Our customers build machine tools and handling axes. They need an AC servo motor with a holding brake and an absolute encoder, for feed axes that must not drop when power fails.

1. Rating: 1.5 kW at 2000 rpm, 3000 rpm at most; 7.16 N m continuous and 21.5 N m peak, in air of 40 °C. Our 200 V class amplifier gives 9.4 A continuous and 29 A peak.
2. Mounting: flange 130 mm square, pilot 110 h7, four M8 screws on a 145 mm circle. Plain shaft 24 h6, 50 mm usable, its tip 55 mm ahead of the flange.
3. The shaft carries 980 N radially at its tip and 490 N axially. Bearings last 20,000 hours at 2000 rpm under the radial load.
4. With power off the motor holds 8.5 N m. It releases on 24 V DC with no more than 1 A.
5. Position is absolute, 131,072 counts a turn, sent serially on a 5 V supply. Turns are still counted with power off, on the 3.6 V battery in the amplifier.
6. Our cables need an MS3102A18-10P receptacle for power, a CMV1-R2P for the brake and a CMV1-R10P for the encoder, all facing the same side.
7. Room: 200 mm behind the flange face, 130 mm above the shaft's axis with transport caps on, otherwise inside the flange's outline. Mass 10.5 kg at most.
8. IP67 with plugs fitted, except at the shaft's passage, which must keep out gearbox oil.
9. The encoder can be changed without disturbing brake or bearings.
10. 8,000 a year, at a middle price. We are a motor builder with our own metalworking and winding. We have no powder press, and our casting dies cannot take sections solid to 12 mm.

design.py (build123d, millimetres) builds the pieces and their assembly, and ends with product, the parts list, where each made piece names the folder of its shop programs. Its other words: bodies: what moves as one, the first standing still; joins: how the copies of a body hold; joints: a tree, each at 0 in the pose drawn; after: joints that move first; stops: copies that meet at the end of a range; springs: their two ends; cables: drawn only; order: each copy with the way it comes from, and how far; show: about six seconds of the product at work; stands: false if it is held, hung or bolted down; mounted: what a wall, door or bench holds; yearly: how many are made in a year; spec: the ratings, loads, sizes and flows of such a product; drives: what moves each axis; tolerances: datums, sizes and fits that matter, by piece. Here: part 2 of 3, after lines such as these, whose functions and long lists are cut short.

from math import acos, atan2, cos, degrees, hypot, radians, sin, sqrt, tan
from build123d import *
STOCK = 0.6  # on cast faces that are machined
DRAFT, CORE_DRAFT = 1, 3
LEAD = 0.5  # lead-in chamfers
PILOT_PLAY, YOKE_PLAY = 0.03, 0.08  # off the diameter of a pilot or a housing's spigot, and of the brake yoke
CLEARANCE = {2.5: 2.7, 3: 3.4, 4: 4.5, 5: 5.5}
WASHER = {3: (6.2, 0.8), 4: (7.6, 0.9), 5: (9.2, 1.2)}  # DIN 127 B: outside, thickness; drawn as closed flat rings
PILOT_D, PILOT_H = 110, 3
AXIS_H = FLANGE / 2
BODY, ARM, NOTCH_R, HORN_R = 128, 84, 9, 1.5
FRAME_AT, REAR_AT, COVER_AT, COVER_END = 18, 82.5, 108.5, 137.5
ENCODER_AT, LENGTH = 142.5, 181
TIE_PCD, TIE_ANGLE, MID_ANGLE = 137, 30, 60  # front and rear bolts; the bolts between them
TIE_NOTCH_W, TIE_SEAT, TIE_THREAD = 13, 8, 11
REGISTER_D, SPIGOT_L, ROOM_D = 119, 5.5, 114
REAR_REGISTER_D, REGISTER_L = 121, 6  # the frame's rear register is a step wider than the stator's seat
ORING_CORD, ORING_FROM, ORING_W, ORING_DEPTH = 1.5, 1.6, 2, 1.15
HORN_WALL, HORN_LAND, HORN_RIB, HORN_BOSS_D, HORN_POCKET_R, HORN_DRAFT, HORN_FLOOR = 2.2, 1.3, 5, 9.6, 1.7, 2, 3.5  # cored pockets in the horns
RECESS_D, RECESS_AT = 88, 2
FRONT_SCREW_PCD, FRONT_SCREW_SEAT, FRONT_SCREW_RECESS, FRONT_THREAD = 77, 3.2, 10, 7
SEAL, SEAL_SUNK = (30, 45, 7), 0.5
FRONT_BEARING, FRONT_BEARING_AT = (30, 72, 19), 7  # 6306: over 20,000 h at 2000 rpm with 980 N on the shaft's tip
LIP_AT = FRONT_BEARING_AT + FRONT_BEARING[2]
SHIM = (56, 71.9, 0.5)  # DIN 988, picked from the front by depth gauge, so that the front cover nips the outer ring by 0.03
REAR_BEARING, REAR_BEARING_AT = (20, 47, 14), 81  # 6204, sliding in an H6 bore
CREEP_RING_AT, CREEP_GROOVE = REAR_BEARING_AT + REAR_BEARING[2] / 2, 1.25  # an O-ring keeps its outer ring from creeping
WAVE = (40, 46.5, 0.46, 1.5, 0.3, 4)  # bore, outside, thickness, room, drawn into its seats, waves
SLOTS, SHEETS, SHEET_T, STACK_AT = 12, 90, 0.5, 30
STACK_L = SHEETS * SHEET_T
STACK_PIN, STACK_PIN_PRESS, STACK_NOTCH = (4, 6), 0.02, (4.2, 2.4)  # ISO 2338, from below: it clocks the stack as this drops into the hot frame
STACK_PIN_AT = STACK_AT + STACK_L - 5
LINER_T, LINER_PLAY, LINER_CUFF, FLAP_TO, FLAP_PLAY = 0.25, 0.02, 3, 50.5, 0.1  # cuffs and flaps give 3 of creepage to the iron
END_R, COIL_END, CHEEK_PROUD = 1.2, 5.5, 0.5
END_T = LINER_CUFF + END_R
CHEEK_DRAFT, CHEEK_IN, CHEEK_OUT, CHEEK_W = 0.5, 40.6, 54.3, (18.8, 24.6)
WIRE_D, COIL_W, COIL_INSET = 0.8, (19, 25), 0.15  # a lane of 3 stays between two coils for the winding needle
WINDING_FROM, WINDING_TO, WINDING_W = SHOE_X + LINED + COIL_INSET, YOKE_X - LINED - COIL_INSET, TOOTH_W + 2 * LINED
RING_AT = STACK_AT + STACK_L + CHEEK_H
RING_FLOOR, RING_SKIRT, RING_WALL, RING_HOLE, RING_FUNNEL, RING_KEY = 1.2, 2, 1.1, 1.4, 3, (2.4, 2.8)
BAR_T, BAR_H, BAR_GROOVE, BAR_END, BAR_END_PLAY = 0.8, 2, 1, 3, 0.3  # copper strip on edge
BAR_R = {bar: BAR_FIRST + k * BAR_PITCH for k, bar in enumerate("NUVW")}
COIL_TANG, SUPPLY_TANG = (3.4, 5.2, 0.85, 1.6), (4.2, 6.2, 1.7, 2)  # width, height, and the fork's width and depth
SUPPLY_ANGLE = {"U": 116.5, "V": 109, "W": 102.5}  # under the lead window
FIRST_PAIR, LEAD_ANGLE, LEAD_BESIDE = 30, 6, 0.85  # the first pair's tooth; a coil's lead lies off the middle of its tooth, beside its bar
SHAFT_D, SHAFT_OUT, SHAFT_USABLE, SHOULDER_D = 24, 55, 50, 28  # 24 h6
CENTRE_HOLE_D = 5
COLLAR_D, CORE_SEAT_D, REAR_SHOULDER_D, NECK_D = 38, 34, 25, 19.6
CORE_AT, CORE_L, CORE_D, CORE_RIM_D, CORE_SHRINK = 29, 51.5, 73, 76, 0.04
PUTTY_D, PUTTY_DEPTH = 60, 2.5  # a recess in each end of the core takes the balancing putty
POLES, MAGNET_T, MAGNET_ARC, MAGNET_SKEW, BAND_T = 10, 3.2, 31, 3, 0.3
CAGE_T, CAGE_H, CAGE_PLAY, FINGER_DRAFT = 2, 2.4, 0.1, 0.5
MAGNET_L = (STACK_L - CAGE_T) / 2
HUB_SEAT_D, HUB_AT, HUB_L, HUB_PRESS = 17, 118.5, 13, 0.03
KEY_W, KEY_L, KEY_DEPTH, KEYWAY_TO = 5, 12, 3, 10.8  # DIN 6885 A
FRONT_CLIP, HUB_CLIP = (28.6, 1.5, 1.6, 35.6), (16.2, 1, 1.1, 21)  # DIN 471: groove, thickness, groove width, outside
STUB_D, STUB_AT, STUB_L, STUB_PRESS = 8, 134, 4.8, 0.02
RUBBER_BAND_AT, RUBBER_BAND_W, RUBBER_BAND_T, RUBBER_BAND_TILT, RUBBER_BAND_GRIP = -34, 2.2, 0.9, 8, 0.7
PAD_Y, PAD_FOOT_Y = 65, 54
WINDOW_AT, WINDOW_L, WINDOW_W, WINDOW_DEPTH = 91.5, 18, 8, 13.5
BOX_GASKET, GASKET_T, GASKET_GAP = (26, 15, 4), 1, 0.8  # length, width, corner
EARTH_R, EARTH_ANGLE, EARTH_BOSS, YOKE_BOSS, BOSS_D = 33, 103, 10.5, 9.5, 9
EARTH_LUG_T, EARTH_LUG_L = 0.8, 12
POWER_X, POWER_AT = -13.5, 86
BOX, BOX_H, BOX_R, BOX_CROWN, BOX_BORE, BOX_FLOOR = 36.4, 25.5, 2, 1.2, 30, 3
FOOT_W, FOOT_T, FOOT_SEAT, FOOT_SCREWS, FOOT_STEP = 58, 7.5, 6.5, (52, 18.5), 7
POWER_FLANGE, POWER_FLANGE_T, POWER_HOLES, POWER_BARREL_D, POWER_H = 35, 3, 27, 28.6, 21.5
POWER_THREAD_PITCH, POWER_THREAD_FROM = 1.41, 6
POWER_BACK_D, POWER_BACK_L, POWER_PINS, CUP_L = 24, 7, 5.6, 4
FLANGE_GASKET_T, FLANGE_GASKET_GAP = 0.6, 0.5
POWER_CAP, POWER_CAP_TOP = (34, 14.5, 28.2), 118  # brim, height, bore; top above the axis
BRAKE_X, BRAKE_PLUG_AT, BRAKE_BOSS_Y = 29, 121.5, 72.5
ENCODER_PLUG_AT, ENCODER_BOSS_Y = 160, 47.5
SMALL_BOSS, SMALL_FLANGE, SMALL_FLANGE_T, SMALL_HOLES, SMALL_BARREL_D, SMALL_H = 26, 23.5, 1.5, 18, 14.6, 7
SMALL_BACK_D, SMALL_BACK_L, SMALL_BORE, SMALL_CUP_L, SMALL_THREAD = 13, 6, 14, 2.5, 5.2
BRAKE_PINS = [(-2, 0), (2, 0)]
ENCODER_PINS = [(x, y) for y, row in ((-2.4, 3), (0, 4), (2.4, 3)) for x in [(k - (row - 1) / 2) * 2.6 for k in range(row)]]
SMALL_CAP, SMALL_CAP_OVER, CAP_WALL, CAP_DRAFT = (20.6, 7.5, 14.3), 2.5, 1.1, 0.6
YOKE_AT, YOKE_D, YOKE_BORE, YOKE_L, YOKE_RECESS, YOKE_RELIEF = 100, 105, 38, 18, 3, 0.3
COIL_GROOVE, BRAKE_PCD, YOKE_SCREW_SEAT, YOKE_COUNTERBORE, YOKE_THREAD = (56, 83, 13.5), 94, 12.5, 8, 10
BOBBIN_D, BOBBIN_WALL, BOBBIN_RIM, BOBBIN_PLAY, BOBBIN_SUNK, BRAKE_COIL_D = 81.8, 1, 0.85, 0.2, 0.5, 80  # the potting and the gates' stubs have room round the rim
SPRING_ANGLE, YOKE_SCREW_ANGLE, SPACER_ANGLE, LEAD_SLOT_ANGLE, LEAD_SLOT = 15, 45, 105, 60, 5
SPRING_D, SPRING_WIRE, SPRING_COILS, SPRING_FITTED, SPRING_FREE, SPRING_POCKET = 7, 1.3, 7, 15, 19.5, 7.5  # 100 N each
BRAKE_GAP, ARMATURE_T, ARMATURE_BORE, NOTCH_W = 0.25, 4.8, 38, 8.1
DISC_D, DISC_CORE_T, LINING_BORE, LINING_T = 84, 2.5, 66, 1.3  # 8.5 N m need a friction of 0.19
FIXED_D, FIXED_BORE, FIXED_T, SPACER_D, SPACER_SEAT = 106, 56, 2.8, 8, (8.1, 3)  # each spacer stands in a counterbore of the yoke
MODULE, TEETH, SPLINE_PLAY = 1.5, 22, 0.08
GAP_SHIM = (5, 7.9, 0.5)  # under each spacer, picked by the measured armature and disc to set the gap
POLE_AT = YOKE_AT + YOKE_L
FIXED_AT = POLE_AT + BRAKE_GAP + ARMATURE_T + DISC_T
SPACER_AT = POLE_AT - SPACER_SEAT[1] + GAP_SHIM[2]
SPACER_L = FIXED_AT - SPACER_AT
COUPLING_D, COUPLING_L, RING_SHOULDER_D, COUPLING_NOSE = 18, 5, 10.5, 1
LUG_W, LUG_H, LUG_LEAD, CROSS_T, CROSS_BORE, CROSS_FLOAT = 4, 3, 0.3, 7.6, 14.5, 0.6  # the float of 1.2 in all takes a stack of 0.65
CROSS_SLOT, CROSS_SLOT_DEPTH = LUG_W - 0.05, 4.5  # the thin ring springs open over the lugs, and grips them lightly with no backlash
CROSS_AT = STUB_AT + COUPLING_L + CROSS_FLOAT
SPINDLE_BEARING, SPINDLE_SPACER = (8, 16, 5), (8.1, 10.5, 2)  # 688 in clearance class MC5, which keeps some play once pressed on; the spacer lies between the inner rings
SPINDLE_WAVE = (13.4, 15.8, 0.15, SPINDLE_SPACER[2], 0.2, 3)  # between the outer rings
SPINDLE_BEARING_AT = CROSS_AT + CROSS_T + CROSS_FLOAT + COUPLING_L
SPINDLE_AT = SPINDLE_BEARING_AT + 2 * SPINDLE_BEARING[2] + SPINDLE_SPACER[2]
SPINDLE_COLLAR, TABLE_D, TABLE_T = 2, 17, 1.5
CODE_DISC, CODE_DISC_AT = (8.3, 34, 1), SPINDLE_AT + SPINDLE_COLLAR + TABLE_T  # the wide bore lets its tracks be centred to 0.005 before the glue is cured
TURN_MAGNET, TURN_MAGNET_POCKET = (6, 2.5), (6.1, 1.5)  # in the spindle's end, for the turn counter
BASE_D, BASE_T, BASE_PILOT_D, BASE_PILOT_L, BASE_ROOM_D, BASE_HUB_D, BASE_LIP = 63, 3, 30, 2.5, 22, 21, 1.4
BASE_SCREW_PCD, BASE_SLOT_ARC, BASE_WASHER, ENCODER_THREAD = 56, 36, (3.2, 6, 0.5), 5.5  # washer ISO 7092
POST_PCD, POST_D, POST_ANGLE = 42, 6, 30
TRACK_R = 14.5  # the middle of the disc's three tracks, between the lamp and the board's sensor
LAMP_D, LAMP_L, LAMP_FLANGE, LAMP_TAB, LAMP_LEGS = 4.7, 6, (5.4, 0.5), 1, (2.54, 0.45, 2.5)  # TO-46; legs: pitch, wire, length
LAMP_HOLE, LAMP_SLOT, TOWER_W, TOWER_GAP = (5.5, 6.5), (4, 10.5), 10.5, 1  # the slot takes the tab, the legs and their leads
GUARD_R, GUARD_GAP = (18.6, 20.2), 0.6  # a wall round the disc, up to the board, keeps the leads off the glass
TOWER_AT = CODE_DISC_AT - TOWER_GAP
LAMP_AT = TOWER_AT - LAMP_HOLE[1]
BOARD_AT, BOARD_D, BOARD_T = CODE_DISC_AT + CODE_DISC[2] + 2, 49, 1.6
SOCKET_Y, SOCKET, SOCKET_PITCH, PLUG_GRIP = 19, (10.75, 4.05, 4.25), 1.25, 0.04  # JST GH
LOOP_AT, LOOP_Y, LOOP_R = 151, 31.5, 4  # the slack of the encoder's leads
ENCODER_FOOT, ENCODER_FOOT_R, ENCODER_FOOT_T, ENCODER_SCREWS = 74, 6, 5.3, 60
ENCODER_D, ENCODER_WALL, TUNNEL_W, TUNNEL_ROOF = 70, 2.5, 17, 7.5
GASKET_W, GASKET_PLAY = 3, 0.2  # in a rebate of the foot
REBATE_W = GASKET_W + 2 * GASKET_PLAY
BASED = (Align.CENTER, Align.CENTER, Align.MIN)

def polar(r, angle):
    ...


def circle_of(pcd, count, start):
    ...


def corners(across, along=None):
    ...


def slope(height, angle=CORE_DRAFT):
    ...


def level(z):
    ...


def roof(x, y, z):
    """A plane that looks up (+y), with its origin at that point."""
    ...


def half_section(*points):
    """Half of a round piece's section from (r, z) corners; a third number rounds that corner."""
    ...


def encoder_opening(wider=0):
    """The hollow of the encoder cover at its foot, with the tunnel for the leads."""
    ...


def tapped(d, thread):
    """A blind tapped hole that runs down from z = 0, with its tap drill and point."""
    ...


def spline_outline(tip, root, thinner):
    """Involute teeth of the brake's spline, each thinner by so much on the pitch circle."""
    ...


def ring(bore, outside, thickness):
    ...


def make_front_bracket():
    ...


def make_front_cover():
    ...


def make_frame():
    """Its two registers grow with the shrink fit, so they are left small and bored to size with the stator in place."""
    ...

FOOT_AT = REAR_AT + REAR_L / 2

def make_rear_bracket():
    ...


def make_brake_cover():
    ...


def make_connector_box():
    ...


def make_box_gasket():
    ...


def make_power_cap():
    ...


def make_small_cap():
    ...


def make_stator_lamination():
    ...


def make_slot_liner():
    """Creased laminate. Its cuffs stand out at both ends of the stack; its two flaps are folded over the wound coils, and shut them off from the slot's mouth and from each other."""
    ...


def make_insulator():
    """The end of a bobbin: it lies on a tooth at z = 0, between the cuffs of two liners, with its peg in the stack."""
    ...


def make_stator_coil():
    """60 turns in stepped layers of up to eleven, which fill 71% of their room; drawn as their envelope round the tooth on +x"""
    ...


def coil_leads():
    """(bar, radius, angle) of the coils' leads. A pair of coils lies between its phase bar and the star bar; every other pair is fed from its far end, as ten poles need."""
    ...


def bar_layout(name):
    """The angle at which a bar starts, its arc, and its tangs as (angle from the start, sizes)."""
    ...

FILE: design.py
def make_connection_ring():
    """Three keys stand between the insulators' cheeks; a dam at each end of a bar sets its tangs beside the leads' holes."""
    inner, outer, top = CHEEK_IN - RING_WALL, BAR_R["W"] + BAR_GROOVE / 2 + RING_WALL, RING_FLOOR + BAR_H
    with BuildPart() as carrier:
        revolve(half_section((inner, -RING_SKIRT), (CHEEK_IN, -RING_SKIRT), (CHEEK_IN, 0), (outer, 0), (outer, top), (inner, top)), Axis.Z)
        with BuildSketch():
            with PolarLocations(inner + RING_WALL / 2, 3, 180 / SLOTS):
                Rectangle(*RING_KEY, align=(Align.MIN, Align.CENTER))
        extrude(amount=-RING_SKIRT)
        with BuildSketch(level(RING_FLOOR)):
            for name in sorted(BAR_R, key=BAR_R.get, reverse=True):
                r, (start, arc, _) = BAR_R[name], bar_layout(name)
                Circle(r + BAR_GROOVE / 2)
                Circle(r - BAR_GROOVE / 2, mode=Mode.SUBTRACT)
                beyond = degrees((BAR_END_PLAY + RING_WALL) / r)
                with PolarLocations(r, 2, start - beyond, arc + 2 * beyond, endpoint=True):
                    Rectangle(2 * BAR_GROOVE, 2 * RING_WALL, mode=Mode.SUBTRACT)
        extrude(amount=BAR_H, mode=Mode.SUBTRACT)
        with Locations(*[polar(r, angle) for _, r, angle in coil_leads()]):
            Hole(RING_HOLE / 2)
            Cone(RING_FUNNEL / 2, RING_HOLE / 2, (RING_FUNNEL - RING_HOLE) / 2, align=BASED, mode=Mode.SUBTRACT)
    return carrier.part


def bar(name):
    """An arc of strip that starts on +x. Its forked tangs stand clear of the ring, where the leads are laid in and fused."""
    r, (_, arc, tangs) = BAR_R[name], bar_layout(name)
    with BuildPart() as strip:
        for start, span, height in [(0, arc, BAR_H), *[(angle - degrees(w / 2 / r), degrees(w / r), h) for angle, (w, h, _, _) in tangs]]:
            with BuildSketch(Plane.XZ.rotated((0, 0, start))):
                with Locations((r, 0)):
                    Rectangle(BAR_T, height, align=(Align.CENTER, Align.MIN))
            revolve(axis=Axis.Z, revolution_arc=span)
        for angle, (_, height, fork, depth) in tangs:
            with Locations(Location((*polar(r, angle), height), angle)):
                Box(2 * BAR_T, fork, 2 * depth, mode=Mode.SUBTRACT)
    return strip.part


def make_star_bar():
    return bar("N")


def make_u_bar():
    return bar("U")


def make_v_bar():
    return bar("V")


def make_w_bar():
    return bar("W")


# ---------------------------------------------------------------- rotor
def shaft_profile():
    """(r, z) from the output end to the encoder end, without the circlip grooves."""
    out, journal, rear, hub, stub = SHAFT_D / 2, FRONT_BEARING[0] / 2, REAR_BEARING[0] / 2, HUB_SEAT_D / 2, STUB_D / 2
    collar, seat, step = COLLAR_D / 2, (CORE_SEAT_D + CORE_SHRINK) / 2, SHAFT_USABLE - SHAFT_OUT
    seat_at, seat_end, rear_end, end = CORE_AT + PUTTY_DEPTH, CORE_AT + CORE_L - PUTTY_DEPTH, REAR_BEARING_AT + REAR_BEARING[2], STUB_AT + STUB_L
    front = [(out - LEAD, -SHAFT_OUT), (out, LEAD - SHAFT_OUT), (out, step), (SHOULDER_D / 2, step), (journal, step + 2), (journal, LIP_AT), (collar, LIP_AT)]
    back = [(collar, seat_at), (seat, seat_at), (seat, seat_end - 1), (seat - LEAD, seat_end), (REAR_SHOULDER_D / 2, seat_end), (REAR_SHOULDER_D / 2, REAR_BEARING_AT), (rear, REAR_BEARING_AT),
            (rear, rear_end), (NECK_D / 2, rear_end + 1), (NECK_D / 2, HUB_AT), (hub, HUB_AT), (hub, STUB_AT - LEAD), (hub - LEAD, STUB_AT), (stub, STUB_AT), (stub, end - LEAD), (stub - LEAD, end)]
    return front, back


CLIP_GROOVES = [(FRONT_CLIP[0], FRONT_BEARING_AT - FRONT_CLIP[2], FRONT_CLIP[2]), (HUB_CLIP[0], HUB_AT + HUB_L, HUB_CLIP[2])]  # diameter, start, width


def make_shaft():
    front, back = shaft_profile()
    centre, end = CENTRE_HOLE_D / 2, STUB_AT + STUB_L
    with BuildPart() as shaft:
        revolve(half_section((0, slope(centre, 60) - SHAFT_OUT), (centre, -SHAFT_OUT), *front, *back, (centre * 0.8, end), (0, end - slope(centre * 0.8, 60))), Axis.Z)
        for d, z, width in CLIP_GROOVES:
            with Locations((0, 0, z)):
                add(ring(d, COLLAR_D, width), mode=Mode.SUBTRACT)
        with BuildSketch(Plane.YZ.offset(HUB_SEAT_D / 2 - KEY_DEPTH)):
            with Locations((0, HUB_AT + HUB_L / 2)):
                SlotOverall(KEY_L, KEY_W, rotation=90)
        extrude(amount=KEY_W, mode=Mode.SUBTRACT)
    return shaft.part


CORE_OUTSIDE = [(CORE_D / 2 - LEAD, CORE_L), (CORE_D / 2, CORE_L - LEAD), (CORE_D / 2, STACK_AT - CORE_AT), (CORE_RIM_D / 2, STACK_AT - CORE_AT), (CORE_RIM_D / 2, 0)]
CORE_FRONT = [(PUTTY_D / 2, 0), (PUTTY_D / 2, PUTTY_DEPTH), (CORE_SEAT_D / 2 + 0.8, PUTTY_DEPTH), (CORE_SEAT_D / 2, PUTTY_DEPTH + 0.8)]
CORE_REAR = [(PUTTY_D / 2, CORE_L), (PUTTY_D / 2, CORE_L - PUTTY_DEPTH), (CORE_SEAT_D / 2 + LEAD, CORE_L - PUTTY_DEPTH), (CORE_SEAT_D / 2, CORE_L - PUTTY_DEPTH - LEAD)]


def make_rotor_core():
    with BuildPart() as core:
        revolve(half_section(*CORE_OUTSIDE, *CORE_FRONT, *CORE_REAR[::-1]), Axis.Z)
    return core.part


def make_magnet_cage():
    """A ring between the two rows of magnets, alike from both ends: its fingers set the pitch and the skew, and stop on the core's rim."""
    bore, gap = CORE_D + CAGE_PLAY, 360 / POLES - MAGNET_ARC
    width = radians(gap) * CORE_D / 2 - CAGE_PLAY
    with BuildPart() as finger:
        with BuildSketch():
            Rectangle(CAGE_H - 2 * CAGE_PLAY, width)
        extrude(amount=MAGNET_L, taper=FINGER_DRAFT)
    with BuildPart() as cage:
        add(ring(bore, bore + 2 * CAGE_H, CAGE_T))
        for z, flip, skew in ((0, 180, 0), (CAGE_T, 0, MAGNET_SKEW)):
            with Locations((0, 0, z)):
                with PolarLocations((bore + CAGE_H) / 2, POLES, skew - gap / 2):
                    add(finger.part, rotation=(flip, 0, 0))
    return cage.part


def make_magnet():
    with BuildPart() as magnet:
        with BuildSketch(Plane.XZ):
            with Locations((CORE_D / 2, 0)):
                Rectangle(MAGNET_T, MAGNET_L, align=Align.MIN)
        revolve(axis=Axis.Z, revolution_arc=MAGNET_ARC)
        chamfer(magnet.edges().filter_by(GeomType.CIRCLE).group_by(lambda e: round(e.radius))[0], LEAD)
    return magnet.part


def make_magnet_band():
    return ring(CORE_D + 2 * MAGNET_T, CORE_D + 2 * (MAGNET_T + BAND_T), STACK_L)


def make_rubber_band():
    with BuildPart() as band:
        Cylinder(SHAFT_D / 2 + RUBBER_BAND_T, SHAFT_D)
        Hole((SHAFT_D - RUBBER_BAND_GRIP) / 2)
        Box(2 * SHAFT_D, 2 * SHAFT_D, RUBBER_BAND_W, rotation=(0, RUBBER_BAND_TILT, 0), mode=Mode.INTERSECT)
    return band.part


# ---------------------------------------------------------------- brake
YOKE_PILOT_R = (YOKE_D - YOKE_PLAY) / 2
YOKE_OUTSIDE = [(YOKE_PILOT_R - 0.8, 0), (YOKE_PILOT_R, 0.8), (YOKE_PILOT_R, YOKE_L / 2), (YOKE_D / 2 - YOKE_RELIEF, YOKE_L / 2), (YOKE_D / 2 - YOKE_RELIEF, YOKE_L)]


def make_brake_yoke():
    with BuildPart() as yoke:
        revolve(half_section((YOKE_BORE / 2, 0), *YOKE_OUTSIDE, (YOKE_BORE / 2, YOKE_L)), Axis.Z)
        with Locations((0, 0, YOKE_L - COIL_GROOVE[2])):
            add(ring(*COIL_GROOVE), mode=Mode.SUBTRACT)
        with Locations((0, 0, YOKE_L)):
            with PolarLocations(BRAKE_PCD / 2, 6, SPRING_ANGLE):
                Hole(SPRING_POCKET / 2, SPRING_FITTED - BRAKE_GAP)
            with PolarLocations(BRAKE_PCD / 2, 3, YOKE_SCREW_ANGLE):
                CounterBoreHole(CLEARANCE[4] / 2, YOKE_COUNTERBORE / 2, YOKE_L - YOKE_SCREW_SEAT)
            with PolarLocations(BRAKE_PCD / 2, 3, SPACER_ANGLE):
                Hole(SPACER_SEAT[0] / 2, SPACER_SEAT[1])
                with Locations((0, 0, -SPACER_SEAT[1])):
                    add(tapped(4, YOKE_THREAD), mode=Mode.SUBTRACT)
            with PolarLocations(BRAKE_PCD / 2, 1, LEAD_SLOT_ANGLE):
                Box(4 * LEAD_SLOT, LEAD_SLOT, 2 * LEAD_SLOT, mode=Mode.SUBTRACT)
    return yoke.part


BOBBIN_L, BOBBIN_HUB_D = COIL_GROOVE[2] - BOBBIN_SUNK, COIL_GROOVE[0] + BOBBIN_PLAY + 2 * BOBBIN_WALL


def make_brake_bobbin():
    bore, hub, rim = (COIL_GROOVE[0] + BOBBIN_PLAY) / 2, BOBBIN_HUB_D / 2, BOBBIN_D / 2
    with BuildPart() as bobbin:
        revolve(half_section((bore + slope(BOBBIN_L, 0.6), 0), (rim, 0), (rim, BOBBIN_RIM), (hub, BOBBIN_WALL), (hub, BOBBIN_L - BOBBIN_WALL), (rim, BOBBIN_L - BOBBIN_RIM),
                             (rim, BOBBIN_L), (bore, BOBBIN_L)), Axis.Z)
    return bobbin.part


def make_brake_coil():
    """27 layers of 28 turns under two laps of polyester tape, drawn as their envelope"""
    return ring(BOBBIN_HUB_D, BRAKE_COIL_D, BOBBIN_L - 2 * BOBBIN_WALL)


def make_brake_spring():
    return ring(SPRING_D - 2 * SPRING_WIRE, SPRING_D, SPRING_FITTED)


def make_armature():
    """Three notches ride on the spacers, and three pass the yoke's screws."""
    with BuildPart() as armature:
        with BuildSketch():
            Circle(YOKE_D / 2)
            Circle(ARMATURE_BORE / 2, mode=Mode.SUBTRACT)
            with PolarLocations(BRAKE_PCD / 2 + NOTCH_W / 2, 6, SPACER_ANGLE):
                SlotCenterToCenter(NOTCH_W, NOTCH_W, mode=Mode.SUBTRACT)
        extrude(amount=ARMATURE_T)
    return armature.part


def disc_spline():
    return spline_outline(MODULE * (TEETH / 2 + 1.2), MODULE * (TEETH / 2 - 0.95), -SPLINE_PLAY)


def make_brake_disc():
    with BuildPart() as disc:
        with BuildSketch():
            Circle(DISC_D / 2)
            add(disc_spline(), mode=Mode.SUBTRACT)
        extrude(amount=DISC_CORE_T)
    return disc.part


def make_brake_lining():
    return ring(LINING_BORE, DISC_D, LINING_T)


def make_fixed_plate():
    with BuildPart() as plate:
        add(ring(FIXED_BORE, FIXED_D, FIXED_T))
        with PolarLocations(BRAKE_PCD / 2, 3, SPACER_ANGLE):
            Hole(CLEARANCE[4] / 2)
        with BuildSketch():
            with PolarLocations(BRAKE_PCD / 2 + NOTCH_W / 2, 3, YOKE_SCREW_ANGLE):
                SlotCenterToCenter(NOTCH_W, NOTCH_W)
        extrude(amount=FIXED_T, mode=Mode.SUBTRACT)
    return plate.part


def make_brake_spacer():
    with BuildPart() as spacer:
        add(ring(CLEARANCE[4], SPACER_D, SPACER_L))
        chamfer(spacer.edges().filter_by(GeomType.CIRCLE).group_by(lambda e: round(e.radius))[-1], 0.3)
    return spacer.part


HUB_BORE, HUB_TIP = HUB_SEAT_D - HUB_PRESS, MODULE * (TEETH / 2 + 1)


def make_brake_hub():
    bore = HUB_BORE / 2
    with BuildPart() as hub:
        revolve(half_section((bore, LEAD), (bore + LEAD, 0), (HUB_TIP, 0), (HUB_TIP, HUB_L - LEAD), (HUB_TIP - LEAD, HUB_L), (bore, HUB_L)), Axis.Z)
        extrude(spline_outline(HUB_TIP + 0.1, MODULE * (TEETH / 2 - 1.25), 0), HUB_L, dir=(0, 0, 1), mode=Mode.INTERSECT)
        Box(KEYWAY_TO, KEY_W, HUB_L, align=(Align.MIN, Align.CENTER, Align.MIN), mode=Mode.SUBTRACT)
    return hub.part


# ---------------------------------------------------------------- encoder
def make_coupling_hub():
    bore, nose, rim, top = (STUB_D - STUB_PRESS) / 2, RING_SHOULDER_D / 2, COUPLING_D / 2, COUPLING_L + LUG_H
    with BuildPart() as hub:
        revolve(half_section((bore, LEAD), (bore + LEAD, 0), (nose, 0), (nose, COUPLING_NOSE), (rim, COUPLING_NOSE), (rim, top), (bore, top)), Axis.Z)
        with BuildSketch(level(COUPLING_L)):
            Circle(COUPLING_D)
            Rectangle(2 * COUPLING_D, LUG_W, mode=Mode.SUBTRACT)
        extrude(amount=LUG_H, mode=Mode.SUBTRACT)
        chamfer(hub.edges().group_by(Axis.Z)[-1].filter_by(Axis.X), LUG_LEAD)
    return hub.part


def make_coupling_cross():
    with BuildPart() as cross:
        add(ring(CROSS_BORE, COUPLING_D, CROSS_T))
        Box(2 * COUPLING_D, CROSS_SLOT, 2 * CROSS_SLOT_DEPTH, mode=Mode.SUBTRACT)
        with Locations((0, 0, CROSS_T)):
            Box(CROSS_SLOT, 2 * COUPLING_D, 2 * CROSS_SLOT_DEPTH, mode=Mode.SUBTRACT)
    return cross.part


def spindle_profile():
    """(r, z) from the coupling end to the disc's pilot; z = 0 bears on the rear bearing."""
    journal, end = SPINDLE_BEARING[0] / 2, SPINDLE_BEARING_AT - STUB_L - SPINDLE_AT
    table = SPINDLE_COLLAR + TABLE_T
    front = [(journal - LEAD, end), (journal, end + LEAD), (journal, 0), (RING_SHOULDER_D / 2, 0), (RING_SHOULDER_D / 2, SPINDLE_COLLAR), (TABLE_D / 2, SPINDLE_COLLAR), (TABLE_D / 2, table)]
    return front, [(journal, table), (journal, table + CODE_DISC[2])]


def make_encoder_spindle():
    front, back = spindle_profile()
    with BuildPart() as spindle:
        revolve(half_section((0, front[0][1]), *front, *back, (0, back[-1][1])), Axis.Z)
        with Locations((0, 0, back[-1][1])):
            Hole(TURN_MAGNET_POCKET[0] / 2, TURN_MAGNET_POCKET[1])
    return spindle.part


def make_turn_magnet():
    with BuildPart() as magnet:
        Cylinder(TURN_MAGNET[0] / 2, TURN_MAGNET[1], align=BASED)
    return magnet.part


def make_spindle_spacer():
    return ring(*SPINDLE_SPACER)


BASE_MOUTH, BASE_SEAT = SPINDLE_BEARING_AT - ENCODER_AT, SPINDLE_AT - ENCODER_AT
POST_H, TOWER_H = BOARD_AT - ENCODER_AT, TOWER_AT - ENCODER_AT


def encoder_base_casting():
    rim, pilot, room, hub = BASE_D / 2, BASE_PILOT_D / 2 + STOCK, BASE_ROOM_D / 2, BASE_HUB_D / 2
    bore, nose, top = SPINDLE_BEARING[1] / 2, -BASE_PILOT_L - STOCK, BASE_SEAT + BASE_LIP
    with BuildPart() as casting:
        revolve(half_section((0, nose), (pilot - 0.2, nose), (pilot, -STOCK), (rim, -STOCK), (rim - 0.2, BASE_T), (room + 3.5, BASE_T, 1), (room + 3, BASE_MOUTH + 2.5, 1),
                             (hub + 0.5, BASE_MOUTH + 2.5, 1), (hub, top), (0, top)), Axis.Z)
        with BuildSketch(level(BASE_T - 1)):
            with PolarLocations(POST_PCD / 2, 3, POST_ANGLE):
                Circle(POST_D / 2 + slope(POST_H - BASE_T, 1.5))
        extrude(amount=POST_H + STOCK - BASE_T + 1, taper=1.5)
        with BuildSketch(level(BASE_T - 1)):
            with Locations((0, TRACK_R)):
                RectangleRounded(TOWER_W, TOWER_W, 2)
        extrude(amount=TOWER_H - BASE_T + 1, taper=1.5)
        crest = POST_H - GUARD_GAP
        revolve(half_section((GUARD_R[0], crest), (GUARD_R[1], crest), (GUARD_R[1] + slope(crest, DRAFT), BASE_T - 1), (GUARD_R[0] - slope(crest, HORN_DRAFT), BASE_T - 1)), Axis.Z)
        revolve(half_section((0, nose), (room + 0.5, nose), (room, BASE_MOUTH, 0.8), (bore - 0.3, BASE_MOUTH), (bore - 0.8, BASE_SEAT - STOCK), (bore - 1.3, BASE_SEAT - STOCK), (bore - 1.4, top), (0, top)),
                Axis.Z, mode=Mode.SUBTRACT)
        # slots in which the encoder is turned to the magnets' phase
        with BuildSketch(level(BASE_T)):
            for angle in (0, 180):
                SlotArc(CenterArc((0, 0), BASE_SCREW_PCD / 2, angle - BASE_SLOT_ARC / 2, BASE_SLOT_ARC, mode=Mode.PRIVATE), CLEARANCE[3] + 0.3)
        extrude(amount=-BASE_T - STOCK, taper=CORE_DRAFT, mode=Mode.SUBTRACT)
    return casting.part


BASE_PILOT = [((BASE_PILOT_D - PILOT_PLAY) / 2 - LEAD, -BASE_PILOT_L), ((BASE_PILOT_D - PILOT_PLAY) / 2, LEAD - BASE_PILOT_L), ((BASE_PILOT_D - PILOT_PLAY) / 2, 0)]
BASE_BORE_R = (SPINDLE_BEARING[1] + PILOT_PLAY) / 2  # the rear outer ring is bonded on the lip, the front one where the wave washer has pushed it
BASE_BORE = [(BASE_BORE_R + 0.3, BASE_MOUTH), (BASE_BORE_R, BASE_MOUTH + 0.3), (BASE_BORE_R, BASE_SEAT)]


def make_encoder_base():
    with BuildPart() as base:
        add(encoder_base_casting())
        revolve(half_section((0, -BASE_PILOT_L), *BASE_PILOT, (BASE_D, 0), (BASE_D, POST_H), (0, POST_H)), Axis.Z, mode=Mode.INTERSECT)
        revolve(half_section((0, BASE_MOUTH), *BASE_BORE, (0, BASE_SEAT)), Axis.Z, mode=Mode.SUBTRACT)
        with Locations(*[(x, y, POST_H) for x, y in circle_of(POST_PCD, 3, POST_ANGLE)]):
            add(tapped(2.5, SMALL_THREAD), mode=Mode.SUBTRACT)
        with Locations((0, TRACK_R, TOWER_H)):
            Hole(LAMP_HOLE[0] / 2, LAMP_HOLE[1])
        with BuildSketch(level(TOWER_H - LAMP_SLOT[1])):
            with Locations((0, TRACK_R + TOWER_W / 2)):
                SlotCenterToCenter(TOWER_W, LAMP_SLOT[0], rotation=90)
        extrude(amount=POST_H, mode=Mode.SUBTRACT)
    return base.part


def make_code_disc():
    return ring(*CODE_DISC)


def make_encoder_led():
    """TO-46: the flange stands on z = 0, with its tab on +y."""
    flange, flange_t = LAMP_FLANGE[0] / 2, LAMP_FLANGE[1]
    with BuildPart() as lamp:
        revolve(half_section((0, 0), (flange, 0), (flange, flange_t), (LAMP_D / 2, flange_t), (LAMP_D / 2, LAMP_L, LAMP_D / 2 - 0.3), (0, LAMP_L)), Axis.Z)
        Box(LAMP_TAB, flange + LAMP_TAB, flange_t, align=(Align.CENTER, Align.MIN, Align.MIN))
        with BuildSketch():
            with GridLocations(LAMP_LEGS[0], 0, 2, 1):
                Circle(LAMP_LEGS[1] / 2)
        extrude(amount=-LAMP_LEGS[2])
    return lamp.part


def make_encoder_board():
    with BuildPart() as board:
        Cylinder(BOARD_D / 2, BOARD_T, align=BASED)
        with PolarLocations(POST_PCD / 2, 3, POST_ANGLE):
            Hole(CLEARANCE[2.5] / 2)
    return board.part


def make_board_socket():
    with BuildPart() as socket:
        Box(*SOCKET, align=BASED)
        with Locations((0, 1, 0.6)):
            Box(SOCKET[0] - 2, SOCKET[1], SOCKET[2] - 1.4, align=BASED, mode=Mode.SUBTRACT)
    return socket.part


def make_board_plug():
    with BuildPart() as plug:
        with Locations((0, 1 - SOCKET[1] / 2, 0.6)):
            Box(SOCKET[0] - 2 + PLUG_GRIP, SOCKET[1] + 1, SOCKET[2] - 1.4, align=(Align.CENTER, Align.MIN, Align.MIN))
    return plug.part


HOOD_L, HOOD_PLUG = LENGTH - ENCODER_AT, ENCODER_PLUG_AT - ENCODER_AT

def encoder_cover_casting():
    outer, inner, boss_end = ENCODER_D / 2, ENCODER_D / 2 - ENCODER_WALL, HOOD_PLUG + SMALL_BOSS / 2
    with BuildPart() as casting:
        with BuildSketch(level(-STOCK)):
            RectangleRounded(ENCODER_FOOT, ENCODER_FOOT, ENCODER_FOOT_R)
        extrude(amount=ENCODER_FOOT_T + STOCK, taper=2 * DRAFT)
        revolve(half_section((0, 0), (outer, 0), (outer - slope(HOOD_L, 1.8), HOOD_L, 4), (0, HOOD_L)), Axis.Z)
        with BuildSketch(level(-STOCK)):
            RectangleRounded(SMALL_BOSS, ENCODER_BOSS_Y + 1.5 * STOCK, 1, align=(Align.CENTER, Align.MIN))
        extrude(amount=boss_end + STOCK, taper=DRAFT)
        revolve(half_section((0, -STOCK), (inner, -STOCK), (inner - slope(HOOD_L, 1.8), HOOD_L - ENCODER_WALL, 2), (0, HOOD_L - ENCODER_WALL)), Axis.Z, mode=Mode.SUBTRACT)
        with BuildSketch(level(-STOCK)):
            RectangleRounded(TUNNEL_W, ENCODER_BOSS_Y - TUNNEL_ROOF, 2, align=(Align.CENTER, Align.MIN))
        extrude(amount=boss_end + STOCK - ENCODER_WALL, taper=2 * DRAFT, mode=Mode.SUBTRACT)
    return casting.part


def make_encoder_cover():
    with BuildPart() as cover:
        add(encoder_cover_casting())
        Box(2 * ENCODER_FOOT, 2 * ENCODER_BOSS_Y, HOOD_L, align=BASED, mode=Mode.INTERSECT)
        extrude(encoder_opening(REBATE_W), GASKET_GAP, dir=(0, 0, 1), mode=Mode.SUBTRACT)
        with Locations(*corners(ENCODER_SCREWS)):
            Hole(CLEARANCE[3] / 2)
        with Locations(roof(0, ENCODER_BOSS_Y, HOOD_PLUG)):
            Hole(SMALL_BORE / 2, TUNNEL_ROOF + 2)
        with Locations(*[roof(x, ENCODER_BOSS_Y, HOOD_PLUG + z) for x, z in corners(SMALL_HOLES)]):
            add(tapped(2.5, SMALL_THREAD), mode=Mode.SUBTRACT)
    return cover.part


def make_encoder_gasket():
    with BuildPart() as gasket:
        with BuildSketch():
            add(encoder_opening(GASKET_PLAY + GASKET_W))
            add(encoder_opening(GASKET_PLAY), mode=Mode.SUBTRACT)
        extrude(amount=GASKET_T)
    return gasket.part


# ---------------------------------------------------------------- bought parts
def cap_screw(d, length):
    """ISO 4762."""
    head, key = {3: (5.5, 2.5), 4: (7, 3), 5: (8.5, 4)}[d]
    with BuildPart() as screw:
        revolve(half_section((0, d), (head / 2 - d / 10, d), (head / 2, 0.9 * d), (head / 2, 0), (d / 2, 0), (d / 2, 0.12 * d - length), (0.38 * d, -length), (0, -length)), Axis.Z)
        with BuildSketch(level(d)):
            RegularPolygon(key / 2, 6, major_radius=False)
        extrude(amount=-0.55 * d, mode=Mode.SUBTRACT)
    return screw.part


def make_front_bolt():
    return cap_screw(5, 20)


def make_bracket_bolt():
    return cap_screw(5, 35)


def make_cover_bolt():
    return cap_screw(5, 40)


def make_m4_screw():
    return cap_screw(4, 20)


def make_m3_long_screw():
    return cap_screw(3, 12)


def make_m3_screw():
    return cap_screw(3, 10)


def make_m3_short_screw():
    return cap_screw(3, 8)


def make_plate_screw():
    """ISO 7380 M4x25."""
    with BuildPart() as screw:
        revolve(half_section((0, 2.2), (1.6, 2.2), (3.45, 0.9), (3.8, 0.3), (3.8, 0), (2, 0), (2, -24.5), (1.5, -25), (0, -25)), Axis.Z)
        with BuildSketch(level(2.2)):
            RegularPolygon(1.25, 6, major_radius=False)
        extrude(amount=-1.3, mode=Mode.SUBTRACT)
    return screw.part


def make_pan_screw():
    """ISO 7045 M2.5x6."""
    with BuildPart() as screw:
        revolve(half_section((0, 2.1), (2.5, 2.1, 1.2), (2.5, 0), (1.25, 0), (1.25, -5.7), (0.95, -6), (0, -6)), Axis.Z)
        with BuildSketch(level(2.1)):
            Rectangle(2.6, 0.6)
            Rectangle(0.6, 2.6)
        extrude(amount=-1.2, mode=Mode.SUBTRACT)
    return screw.part


def spring_washer(d):
    return ring(d + 0.1, *WASHER[d])


def make_stack_pin():
    with BuildPart() as pin:
        Cylinder(STACK_PIN[0] / 2, STACK_PIN[1], align=BASED)
        chamfer(pin.edges().filter_by(GeomType.CIRCLE), STACK_PIN[0] / 10)
    return pin.part


def ball_track(bore, outside, width, play):
    """The room that a bearing's balls sweep."""
    with BuildPart() as track:
        with Locations((0, 0, width / 2)):
            Torus((bore + outside) / 4, 0.13 * (outside - bore) + play)
    return track.part


def inner_ring(bore, outside, width):
    r, land, edge = bore / 2, (bore + 0.32 * (outside - bore)) / 2, min(width / 14, 0.8)
    with BuildPart() as part:
        revolve(half_section((r, edge), (r + edge, 0), (land, 0), (land, width), (r + edge, width), (r, width - edge)), Axis.Z)
        add(ball_track(bore, outside, width, 0.03), mode=Mode.SUBTRACT)
    return part.part


def outer_ring(bore, outside, width):
    """With the balls as one ring, and the seals, which stand back from the faces"""
    r, seal, land, edge = outside / 2, (bore + 0.32 * (outside - bore)) / 2 + 0.1, (outside - 0.22 * (outside - bore)) / 2, min(width / 14, 0.8)
    with BuildPart() as part:
        revolve(half_section((seal, 0.3), (land, 0.3), (land, 0), (r - edge, 0), (r, edge), (r, width - edge), (r - edge, width), (land, width), (land, width - 0.3), (seal, width - 0.3)), Axis.Z)
        add(ball_track(bore, outside, width, 0))
    return part.part


def circlip(groove, thickness, _, outside):
    with BuildPart() as clip:
        with BuildSketch():
            Circle(outside / 2)
            with Locations(*[polar(outside / 2 - 0.6, 180 + side * degrees(3.2 / (outside / 2))) for side in (-1, 1)]):
                Circle(2)
                Circle(0.85, mode=Mode.SUBTRACT)
            Circle(groove / 2, mode=Mode.SUBTRACT)
            Rectangle(outside, 2, align=(Align.MAX, Align.CENTER), mode=Mode.SUBTRACT)
        extrude(amount=thickness)
    return clip.part


def o_ring(bore):
    with BuildPart() as part:
        Torus((bore + ORING_CORD) / 2, ORING_CORD / 2)
    return part.part


def make_oil_seal():
    """The open side, with the sprung lip, faces the machine."""
    r, outside, width = SEAL[0] / 2, SEAL[1] / 2, SEAL[2]
    with BuildPart() as seal:
        revolve(half_section((r, 1.6), (r + 0.6, 0.6), (r + 2, 0.6), (r + 2.2, width - 2), (outside - 2, width - 2), (outside - 1.8, 0), (outside, 0), (outside, width - 0.7),
                             (outside - 0.7, width), (r + 0.6, width), (r + 0.6, 3)), Axis.Z)
    return seal.part


def make_shim():
    return ring(*SHIM)


def wave_washer(bore, outside, thickness, room, squeeze, waves):
    rise = (room + squeeze - thickness) / 2
    with BuildPart() as washer:
        rims = [Edge.make_spline([Vector(*polar(d / 2, a), rise * (1 + cos(radians(waves * a))) - squeeze / 2) for a in range(0, 360, 15)], periodic=True) for d in (bore, outside)]
        add(Solid.extrude(Face.make_surface_from_curves(*rims), (0, 0, thickness)))
    return washer.part


def make_key():
    with BuildPart() as key:
        with BuildSketch(Plane.YZ):
            SlotOverall(KEY_L, KEY_W, rotation=90)
        extrude(amount=KEY_W)
    return key.part


def flange_plate(across, holes, screw, bore, thickness):
    with BuildPart() as plate:
        with BuildSketch():
            RectangleRounded(across, across, (across - holes) / 2)
            with Locations(*corners(holes)):
                Circle(CLEARANCE[screw] / 2, mode=Mode.SUBTRACT)
            if bore:
                Circle(bore / 2, mode=Mode.SUBTRACT)
        extrude(amount=thickness)
    return plate.part


def make_power_receptacle():
    r, turns = POWER_BARREL_D / 2, int((POWER_H - POWER_THREAD_FROM - 1) / POWER_THREAD_PITCH)
    thread = [(r - dr, POWER_THREAD_FROM + (k + dz) * POWER_THREAD_PITCH) for k in range(turns) for dr, dz in ((0, 0), (0.7, 0.35), (0, 0.7))]  # 1 1/8-18 UNEF, drawn as rings
    with BuildPart() as receptacle:
        add(flange_plate(POWER_FLANGE, POWER_HOLES, 3, 0, POWER_FLANGE_T))
        revolve(half_section((0, -POWER_BACK_L), (POWER_BACK_D / 2, -POWER_BACK_L), (POWER_BACK_D / 2, 1), (r, 1), *thread, (r, POWER_H - LEAD), (r - LEAD, POWER_H), (r - 2.3, POWER_H),
                             (r - 2.3, POWER_FLANGE_T + 2), (0, POWER_FLANGE_T + 2)), Axis.Z)
        with Locations(*[(x, y, -POWER_BACK_L - CUP_L) for x, y in corners(POWER_PINS)]):
            Cylinder(1.2, POWER_BACK_L + CUP_L + POWER_H - 4, align=BASED)
            Cylinder(1.7, CUP_L, align=BASED)
        with Locations((0, r - 2.6, POWER_FLANGE_T)):
            Box(2, 1.6, POWER_H - POWER_FLANGE_T - 1, align=BASED)
    return receptacle.part


def small_receptacle(pins):
    r = SMALL_BARREL_D / 2
    with BuildPart() as receptacle:
        add(flange_plate(SMALL_FLANGE, SMALL_HOLES, 2.5, 0, SMALL_FLANGE_T))
        revolve(half_section((0, -SMALL_BACK_L), (SMALL_BACK_D / 2, -SMALL_BACK_L), (SMALL_BACK_D / 2, 1), (r, 1), (r, SMALL_H - LEAD), (r - LEAD, SMALL_H), (r - 1.3, SMALL_H), (r - 1.3, 0), (0, 0)), Axis.Z)
        Cylinder(r - 1.3, SMALL_FLANGE_T, align=BASED, mode=Mode.SUBTRACT)
        with Locations(*[(x, y, -SMALL_BACK_L - SMALL_CUP_L) for x, y in pins]):
            Cylinder(0.6, SMALL_BACK_L + SMALL_CUP_L + SMALL_H - 2, align=BASED)
        with Locations((0, r - 1.5, 0)):
            Box(1.5, 1.2, SMALL_H - 1, align=BASED)
    return receptacle.part


def make_earth_lug():
    with BuildPart() as lug:
        with BuildSketch():
            Circle(4)
            Rectangle(EARTH_LUG_L - 4, 3.6, align=(Align.MIN, Align.CENTER))
            Circle(2.15, mode=Mode.SUBTRACT)
        extrude(amount=-EARTH_LUG_T)
        with BuildSketch(Plane.YZ.offset(EARTH_LUG_L)):
            with Locations((0, -1.7)):
                Circle(1.6)
        extrude(amount=-5)
    return lug.part


# ---------------------------------------------------------------- places
MOTOR = Plane((0, 0, AXIS_H), x_dir=(-1, 0, 0), z_dir=(0, 1, 0)).location


def at(z, x=0, y=0, turn=0):
    """Facing the rear, z behind the flange face."""
    return MOTOR * Pos(x, y, z) * Rot(0, 0, turn)


def facing_front(z, x=0, y=0, turn=0):
    return at(z, x, y, turn) * Rot(180, 0, 0)


def on_top(x, y, z):
    return MOTOR * roof(x, y, z).location


def spot(x, y, z):
    return [-x, z, AXIS_H + y]


def way(x, y, z):
    return [-x, z, y]


TIES, MIDS = circle_of(TIE_PCD, 4, TIE_ANGLE), circle_of(TIE_PCD, 4, MID_ANGLE)
ORING_MID = ORING_FROM + ORING_W / 2
BAR_AT = RING_AT + RING_FLOOR
POWER_Y = PAD_Y + BOX_H + FLANGE_GASKET_GAP
SMALL_PLACES = [(BRAKE_X, BRAKE_BOSS_Y + FLANGE_GASKET_GAP, BRAKE_PLUG_AT), (0, ENCODER_BOSS_Y + FLANGE_GASKET_GAP, ENCODER_PLUG_AT)]
BOX_SCREWS = [(POWER_X + x, PAD_Y + FOOT_SEAT, FOOT_AT + z) for x, z in corners(*FOOT_SCREWS)] + [(POWER_X + x, POWER_Y + POWER_FLANGE_T, POWER_AT + z) for x, z in corners(POWER_HOLES)]
SPRING_AT, LINING_AT = POLE_AT + BRAKE_GAP - SPRING_FITTED, POLE_AT + BRAKE_GAP + ARMATURE_T
SPINDLE_BEARINGS_AT = (SPINDLE_BEARING_AT, SPINDLE_AT - SPINDLE_BEARING[2])
EARTH_AT = REAR_AT + EARTH_BOSS
SQUEEZE, FLANGE_SQUEEZE = (GASKET_T - GASKET_GAP) / 2, (FLANGE_GASKET_T + FLANGE_GASKET_GAP) / 2

if __name__ == "__main__":
    lamination, liner, insulator, coil, magnet = make_stator_lamination(), make_slot_liner(), make_insulator(), make_stator_coil(), make_magnet()
    front_bolt, bracket_bolt, cover_bolt, m5_washer, m3_washer = make_front_bolt(), make_bracket_bolt(), make_cover_bolt(), spring_washer(5), spring_washer(3)
    m4_screw, m3_long, m3_screw, m3_short, plate_screw, pan_screw = make_m4_screw(), make_m3_long_screw(), make_m3_screw(), make_m3_short_screw(), make_plate_screw(), make_pan_screw()
    spring, spacer, coupling_hub, small_cap, register_ring = make_brake_spring(), make_brake_spacer(), make_coupling_hub(), make_small_cap(), o_ring(REGISTER_D - 2 * ORING_CORD)
    small_gasket = flange_plate(SMALL_FLANGE, SMALL_HOLES, 2.5, SMALL_BORE, FLANGE_GASKET_T)
    lining, spindle_inner, spindle_outer = make_brake_lining(), inner_ring(*SPINDLE_BEARING), outer_ring(*SPINDLE_BEARING)
    gap_shim, base_washer = ring(*GAP_SHIM), ring(*BASE_WASHER)
    assembly = Compound(children=[
        at(0) * make_front_bracket(),  # Front bracket-1
        at(-PILOT_H) * make_front_cover(),  # Front cover-1
        at(SEAL_SUNK - PILOT_H) * make_oil_seal(),  # Oil seal-1
        at(RECESS_AT + ORING_MID) * o_ring(FRONT_BEARING[1] - 2 * ORING_CORD),  # Cover O-ring-1
        *[facing_front(FRONT_SCREW_SEAT - PILOT_H, x, y) * m3_short for x, y in circle_of(FRONT_SCREW_PCD, 4, 45)],  # Front cover screw
        at(FRONT_BEARING_AT - SHIM[2]) * make_shim(),  # Bearing shim-1
        at(FRONT_BEARING_AT) * inner_ring(*FRONT_BEARING),  # Front bearing inner ring-1
        at(FRONT_BEARING_AT) * outer_ring(*FRONT_BEARING),  # Front bearing outer ring-1
        at(FRONT_BEARING_AT - FRONT_CLIP[1]) * circlip(*FRONT_CLIP),  # Front circlip-1
        at(FRAME_AT) * make_frame(),  # Frame-1
        *[at(z + ORING_MID) * register_ring for z in (FRAME_AT, COVER_AT)],  # Register O-ring
        at(REAR_AT - ORING_MID) * o_ring(REAR_REGISTER_D - 2 * ORING_CORD),  # Frame O-ring-1
        *[facing_front(TIE_SEAT - WASHER[5][1], x, y) * front_bolt for x, y in TIES],  # Front bolt
        *[at(COVER_AT + WASHER[5][1], x, y) * bracket_bolt for x, y in MIDS],  # Bracket bolt
        *[at(COVER_END + WASHER[5][1], x, y) * cover_bolt for x, y in TIES],  # Cover bolt
        *[at(z, x, y) * m5_washer for z, places in ((TIE_SEAT - WASHER[5][1], TIES), (COVER_AT, MIDS), (COVER_END, TIES)) for x, y in places],  # Spring washer M5
        *[at(STACK_AT + k * SHEET_T) * lamination for k in range(SHEETS)],  # Stator lamination
        on_top(0, -BODY / 2, STACK_PIN_AT) * make_stack_pin(),  # Stack pin-1
        *[at(STACK_AT - LINER_CUFF, turn=k * 360 / SLOTS) * liner for k in range(SLOTS)],  # Slot liner
        *[place(z, turn=k * 360 / SLOTS) * insulator for place, z in ((facing_front, STACK_AT), (at, STACK_AT + STACK_L)) for k in range(SLOTS)],  # Insulator
        *[at(STACK_AT + STACK_L / 2, turn=k * 360 / SLOTS) * coil for k in range(SLOTS)],  # Stator coil
        at(RING_AT) * make_connection_ring(),  # Connection ring-1
        at(BAR_AT, turn=bar_layout("N")[0]) * make_star_bar(),  # Star bar-1
        at(BAR_AT, turn=bar_layout("U")[0]) * make_u_bar(),  # U bar-1
        at(BAR_AT, turn=bar_layout("V")[0]) * make_v_bar(),  # V bar-1
        at(BAR_AT, turn=bar_layout("W")[0]) * make_w_bar(),  # W bar-1
        at(0) * make_shaft(),  # Shaft-1
        at(CORE_AT) * make_rotor_core(),  # Rotor core-1
        at(STACK_AT + MAGNET_L) * make_magnet_cage(),  # Magnet cage-1
        *[at(STACK_AT + row * (MAGNET_L + CAGE_T), turn=k * 360 / POLES + row * MAGNET_SKEW) * magnet for row in (0, 1) for k in range(POLES)],  # Magnet
        at(STACK_AT) * make_magnet_band(),  # Magnet band-1
        at(RUBBER_BAND_AT) * make_rubber_band(),  # Rubber band-1
        at(REAR_AT) * make_rear_bracket(),  # Rear bracket-1
        at(REAR_BEARING_AT) * inner_ring(*REAR_BEARING),  # Rear bearing inner ring-1
        at(REAR_BEARING_AT) * outer_ring(*REAR_BEARING),  # Rear bearing outer ring-1
        at(REAR_BEARING_AT + REAR_BEARING[2]) * wave_washer(*WAVE),  # Wave washer-1
        at(CREEP_RING_AT) * o_ring(REAR_BEARING[1]),  # Creep O-ring-1
        at(EARTH_AT, *polar(EARTH_R, EARTH_ANGLE), 90) * make_earth_lug(),  # Earth lug-1
        facing_front(EARTH_AT - EARTH_LUG_T, *polar(EARTH_R, EARTH_ANGLE)) * spring_washer(4),  # Spring washer M4-1
        facing_front(EARTH_AT - EARTH_LUG_T - WASHER[4][1], *polar(EARTH_R, EARTH_ANGLE)) * cap_screw(4, 8),  # Earth screw-1
        on_top(POWER_X, PAD_Y - GASKET_GAP - SQUEEZE, WINDOW_AT) * make_box_gasket(),  # Box gasket-1
        on_top(POWER_X, PAD_Y, POWER_AT) * make_connector_box(),  # Connector box-1
        on_top(POWER_X, POWER_Y - FLANGE_SQUEEZE, POWER_AT) * flange_plate(POWER_FLANGE, POWER_HOLES, 3, BOX_BORE, FLANGE_GASKET_T),  # Power gasket-1
        on_top(POWER_X, POWER_Y, POWER_AT) * make_power_receptacle(),  # Power receptacle-1
        *[on_top(x, y, z) * m3_washer for x, y, z in BOX_SCREWS],  # Spring washer M3
        *[on_top(x, y + WASHER[3][1], z) * m3_long for x, y, z in BOX_SCREWS],  # Box screw
        on_top(POWER_X, POWER_CAP_TOP, POWER_AT) * make_power_cap(),  # Power cap-1
        at(YOKE_AT) * make_brake_yoke(),  # Brake yoke-1
        at(POLE_AT - COIL_GROOVE[2]) * make_brake_bobbin(),  # Brake bobbin-1
        at(POLE_AT - COIL_GROOVE[2] + BOBBIN_WALL) * make_brake_coil(),  # Brake coil-1
        *[at(YOKE_AT + YOKE_SCREW_SEAT, x, y) * m4_screw for x, y in circle_of(BRAKE_PCD, 3, YOKE_SCREW_ANGLE)],  # Yoke screw
        *[at(SPRING_AT, x, y) * spring for x, y in circle_of(BRAKE_PCD, 6, SPRING_ANGLE)],  # Brake spring
        *[at(SPACER_AT, x, y) * spacer for x, y in circle_of(BRAKE_PCD, 3, SPACER_ANGLE)],  # Brake spacer
        at(POLE_AT + BRAKE_GAP) * make_armature(),  # Brake armature-1
        at(LINING_AT + LINING_T) * make_brake_disc(),  # Brake disc-1
        *[at(z) * lining for z in (LINING_AT, LINING_AT + LINING_T + DISC_CORE_T)],  # Brake lining
        *[at(SPACER_AT - GAP_SHIM[2], x, y) * gap_shim for x, y in circle_of(BRAKE_PCD, 3, SPACER_ANGLE)],  # Gap shim
        at(FIXED_AT) * make_fixed_plate(),  # Fixed plate-1
        *[at(FIXED_AT + FIXED_T, x, y) * plate_screw for x, y in circle_of(BRAKE_PCD, 3, SPACER_ANGLE)],  # Fixed plate screw
        at(HUB_AT + HUB_L / 2, HUB_SEAT_D / 2 - KEY_DEPTH) * make_key(),  # Hub key-1
        at(HUB_AT) * make_brake_hub(),  # Brake hub-1
        at(HUB_AT + HUB_L) * circlip(*HUB_CLIP),  # Hub circlip-1
        at(COVER_AT) * make_brake_cover(),  # Brake cover-1
        *[place * coupling_hub for place in (at(STUB_AT), facing_front(SPINDLE_BEARING_AT, turn=90))],  # Coupling hub
        at(CROSS_AT) * make_coupling_cross(),  # Coupling cross-1
        at(ENCODER_AT) * make_encoder_base(),  # Encoder base-1
        *[at(ENCODER_AT + BASE_T, x, y) * base_washer for x, y in circle_of(BASE_SCREW_PCD, 2, 0)],  # Encoder base washer
        *[at(ENCODER_AT + BASE_T + BASE_WASHER[2], x, y) * m3_short for x, y in circle_of(BASE_SCREW_PCD, 2, 0)],  # Encoder base screw
        *[at(z) * spindle_inner for z in SPINDLE_BEARINGS_AT],  # Spindle bearing inner ring
        *[at(z) * spindle_outer for z in SPINDLE_BEARINGS_AT],  # Spindle bearing outer ring
        at(SPINDLE_BEARING_AT + SPINDLE_BEARING[2]) * make_spindle_spacer(),  # Spindle spacer-1
        at(SPINDLE_BEARING_AT + SPINDLE_BEARING[2]) * wave_washer(*SPINDLE_WAVE),  # Spindle wave washer-1
        at(SPINDLE_AT) * make_encoder_spindle(),  # Encoder spindle-1
        at(CODE_DISC_AT) * make_code_disc(),  # Encoder disc-1
        at(CODE_DISC_AT + CODE_DISC[2] - TURN_MAGNET_POCKET[1]) * make_turn_magnet(),  # Turn magnet-1
        at(LAMP_AT, 0, TRACK_R) * make_encoder_led(),  # Encoder LED-1
        at(BOARD_AT) * make_encoder_board(),  # Encoder board-1
        at(BOARD_AT + BOARD_T, 0, SOCKET_Y) * make_board_socket(),  # Board socket-1
        at(BOARD_AT + BOARD_T, 0, SOCKET_Y) * make_board_plug(),  # Board plug-1
        *[at(BOARD_AT + BOARD_T, x, y) * pan_screw for x, y in circle_of(POST_PCD, 3, POST_ANGLE)],  # Board screw
        at(ENCODER_AT - SQUEEZE) * make_encoder_gasket(),  # Encoder gasket-1
        at(ENCODER_AT) * make_encoder_cover(),  # Encoder cover-1
        *[at(ENCODER_AT + ENCODER_FOOT_T, x, y) * m3_screw for x, y in corners(ENCODER_SCREWS)],  # Encoder cover screw
        *[on_top(x, y - FLANGE_SQUEEZE, z) * small_gasket for x, y, z in SMALL_PLACES],  # Small gasket
        on_top(*SMALL_PLACES[0]) * small_receptacle(BRAKE_PINS),  # Brake receptacle-1
        on_top(*SMALL_PLACES[1]) * small_receptacle(ENCODER_PINS),  # Encoder receptacle-1
        *[on_top(x + u, y + SMALL_FLANGE_T, z + v) * pan_screw for x, y, z in SMALL_PLACES for u, v in corners(SMALL_HOLES)],  # Receptacle screw
        *[on_top(x, y + SMALL_H + SMALL_CAP_OVER, z) * small_cap for x, y, z in SMALL_PLACES],  # Small cap
    ])


# ---------------------------------------------------------------- wiring
def lead(d, colour, *points):
    return {"d": d, "finish": colour, "through": [["stator", spot(*p), way(*v)] for p, v in points]}


UP, DOWN, BACK, AHEAD = (0, 1, 0), (0, -1, 0), (0, 0, 1), (0, 0, -1)


def power_leads():
    """U, V, W and earth rise side by side through the window to the pins A, B, C and D."""
    feet = [polar(BAR_R[phase], angle) for phase, angle in SUPPLY_ANGLE.items()]
    feet.append((polar(EARTH_R, EARTH_ANGLE)[0], polar(EARTH_R, EARTH_ANGLE)[1] + EARTH_LUG_L))
    cups = [(POWER_X + i * POWER_PINS / 2, POWER_Y - POWER_BACK_L - CUP_L, POWER_AT + j * POWER_PINS / 2) for i, j in ((-1, 1), (-1, -1), (1, -1), (1, 1))]
    colours = ("red plastic", "white plastic", "black plastic", "green plastic")
    return [lead(2.4, colour, ((x, y, WINDOW_AT), UP), ((x, PAD_Y - 2, WINDOW_AT), UP), (cup, UP)) for (x, y), cup, colour in zip(feet, cups, colours)]


def winding_leads():
    top, middle = STACK_AT + STACK_L + END_T + COIL_END, (WINDING_FROM + WINDING_TO) / 2
    fork = BAR_AT + COIL_TANG[1] - COIL_TANG[3] / 2
    to_bars = [lead(WIRE_D, "copper", ((*polar(r, a), top - 0.5), BACK), ((*polar(r, a), fork), BACK)) for _, r, a in coil_leads()]
    between = [FIRST_PAIR + (k + 0.5) * 360 / SLOTS for k in range(0, SLOTS, 2)]
    bridges = [lead(WIRE_D, "copper", *[((*polar(middle, a + side * 4), top - 3), (*polar(1, a + 90), 0)) for side in (-1, 1)]) for a in between]
    return to_bars + bridges


def brake_leads():
    out, z, cups = (*polar(1, LEAD_SLOT_ANGLE), 0), POLE_AT - LEAD_SLOT / 2, SMALL_PLACES[0][1] - SMALL_BACK_L - SMALL_CUP_L
    return [lead(1.3, "blue plastic", ((*polar(BRAKE_COIL_D / 2, LEAD_SLOT_ANGLE - 0.6 * x), z), out), ((*polar(YOKE_D / 2, LEAD_SLOT_ANGLE - 0.5 * x), z + 1), out),
                 ((BRAKE_X + x, cups, BRAKE_PLUG_AT), UP)) for x, _ in BRAKE_PINS]


def encoder_leads():
    """They lie in a loop in the cover's tunnel, which pays out when the cover is lifted to reach the plug."""
    cups, mouth, z = SMALL_PLACES[1][1] - SMALL_BACK_L - SMALL_CUP_L, SOCKET_Y + SOCKET[1] / 2 + 2, BOARD_AT + BOARD_T + 2
    pins = sorted(ENCODER_PINS[:3] + ENCODER_PINS[-3:])
    colours = ("green", "orange", "red", "black", "white", "blue")  # shield, battery, 5 V, ground, the RS-485 pair
    ways = [(k - 2.5) * SOCKET_PITCH for k in range(6)]
    loop = [(LOOP_Y + LOOP_R, LOOP_AT, AHEAD), (LOOP_Y, LOOP_AT - LOOP_R, DOWN), (LOOP_Y - LOOP_R, LOOP_AT, BACK), (LOOP_Y - LOOP_R, z - LOOP_R, BACK), (mouth, z, DOWN)]
    return [lead(0.9, colour + " plastic", ((u, cups, ENCODER_PLUG_AT - v), DOWN), ((x, LOOP_Y + LOOP_R, ENCODER_PLUG_AT - v - LOOP_R), AHEAD), *[((x, y, along), heading) for y, along, heading in loop])
            for (u, v), x, colour in zip(pins, ways, colours)]
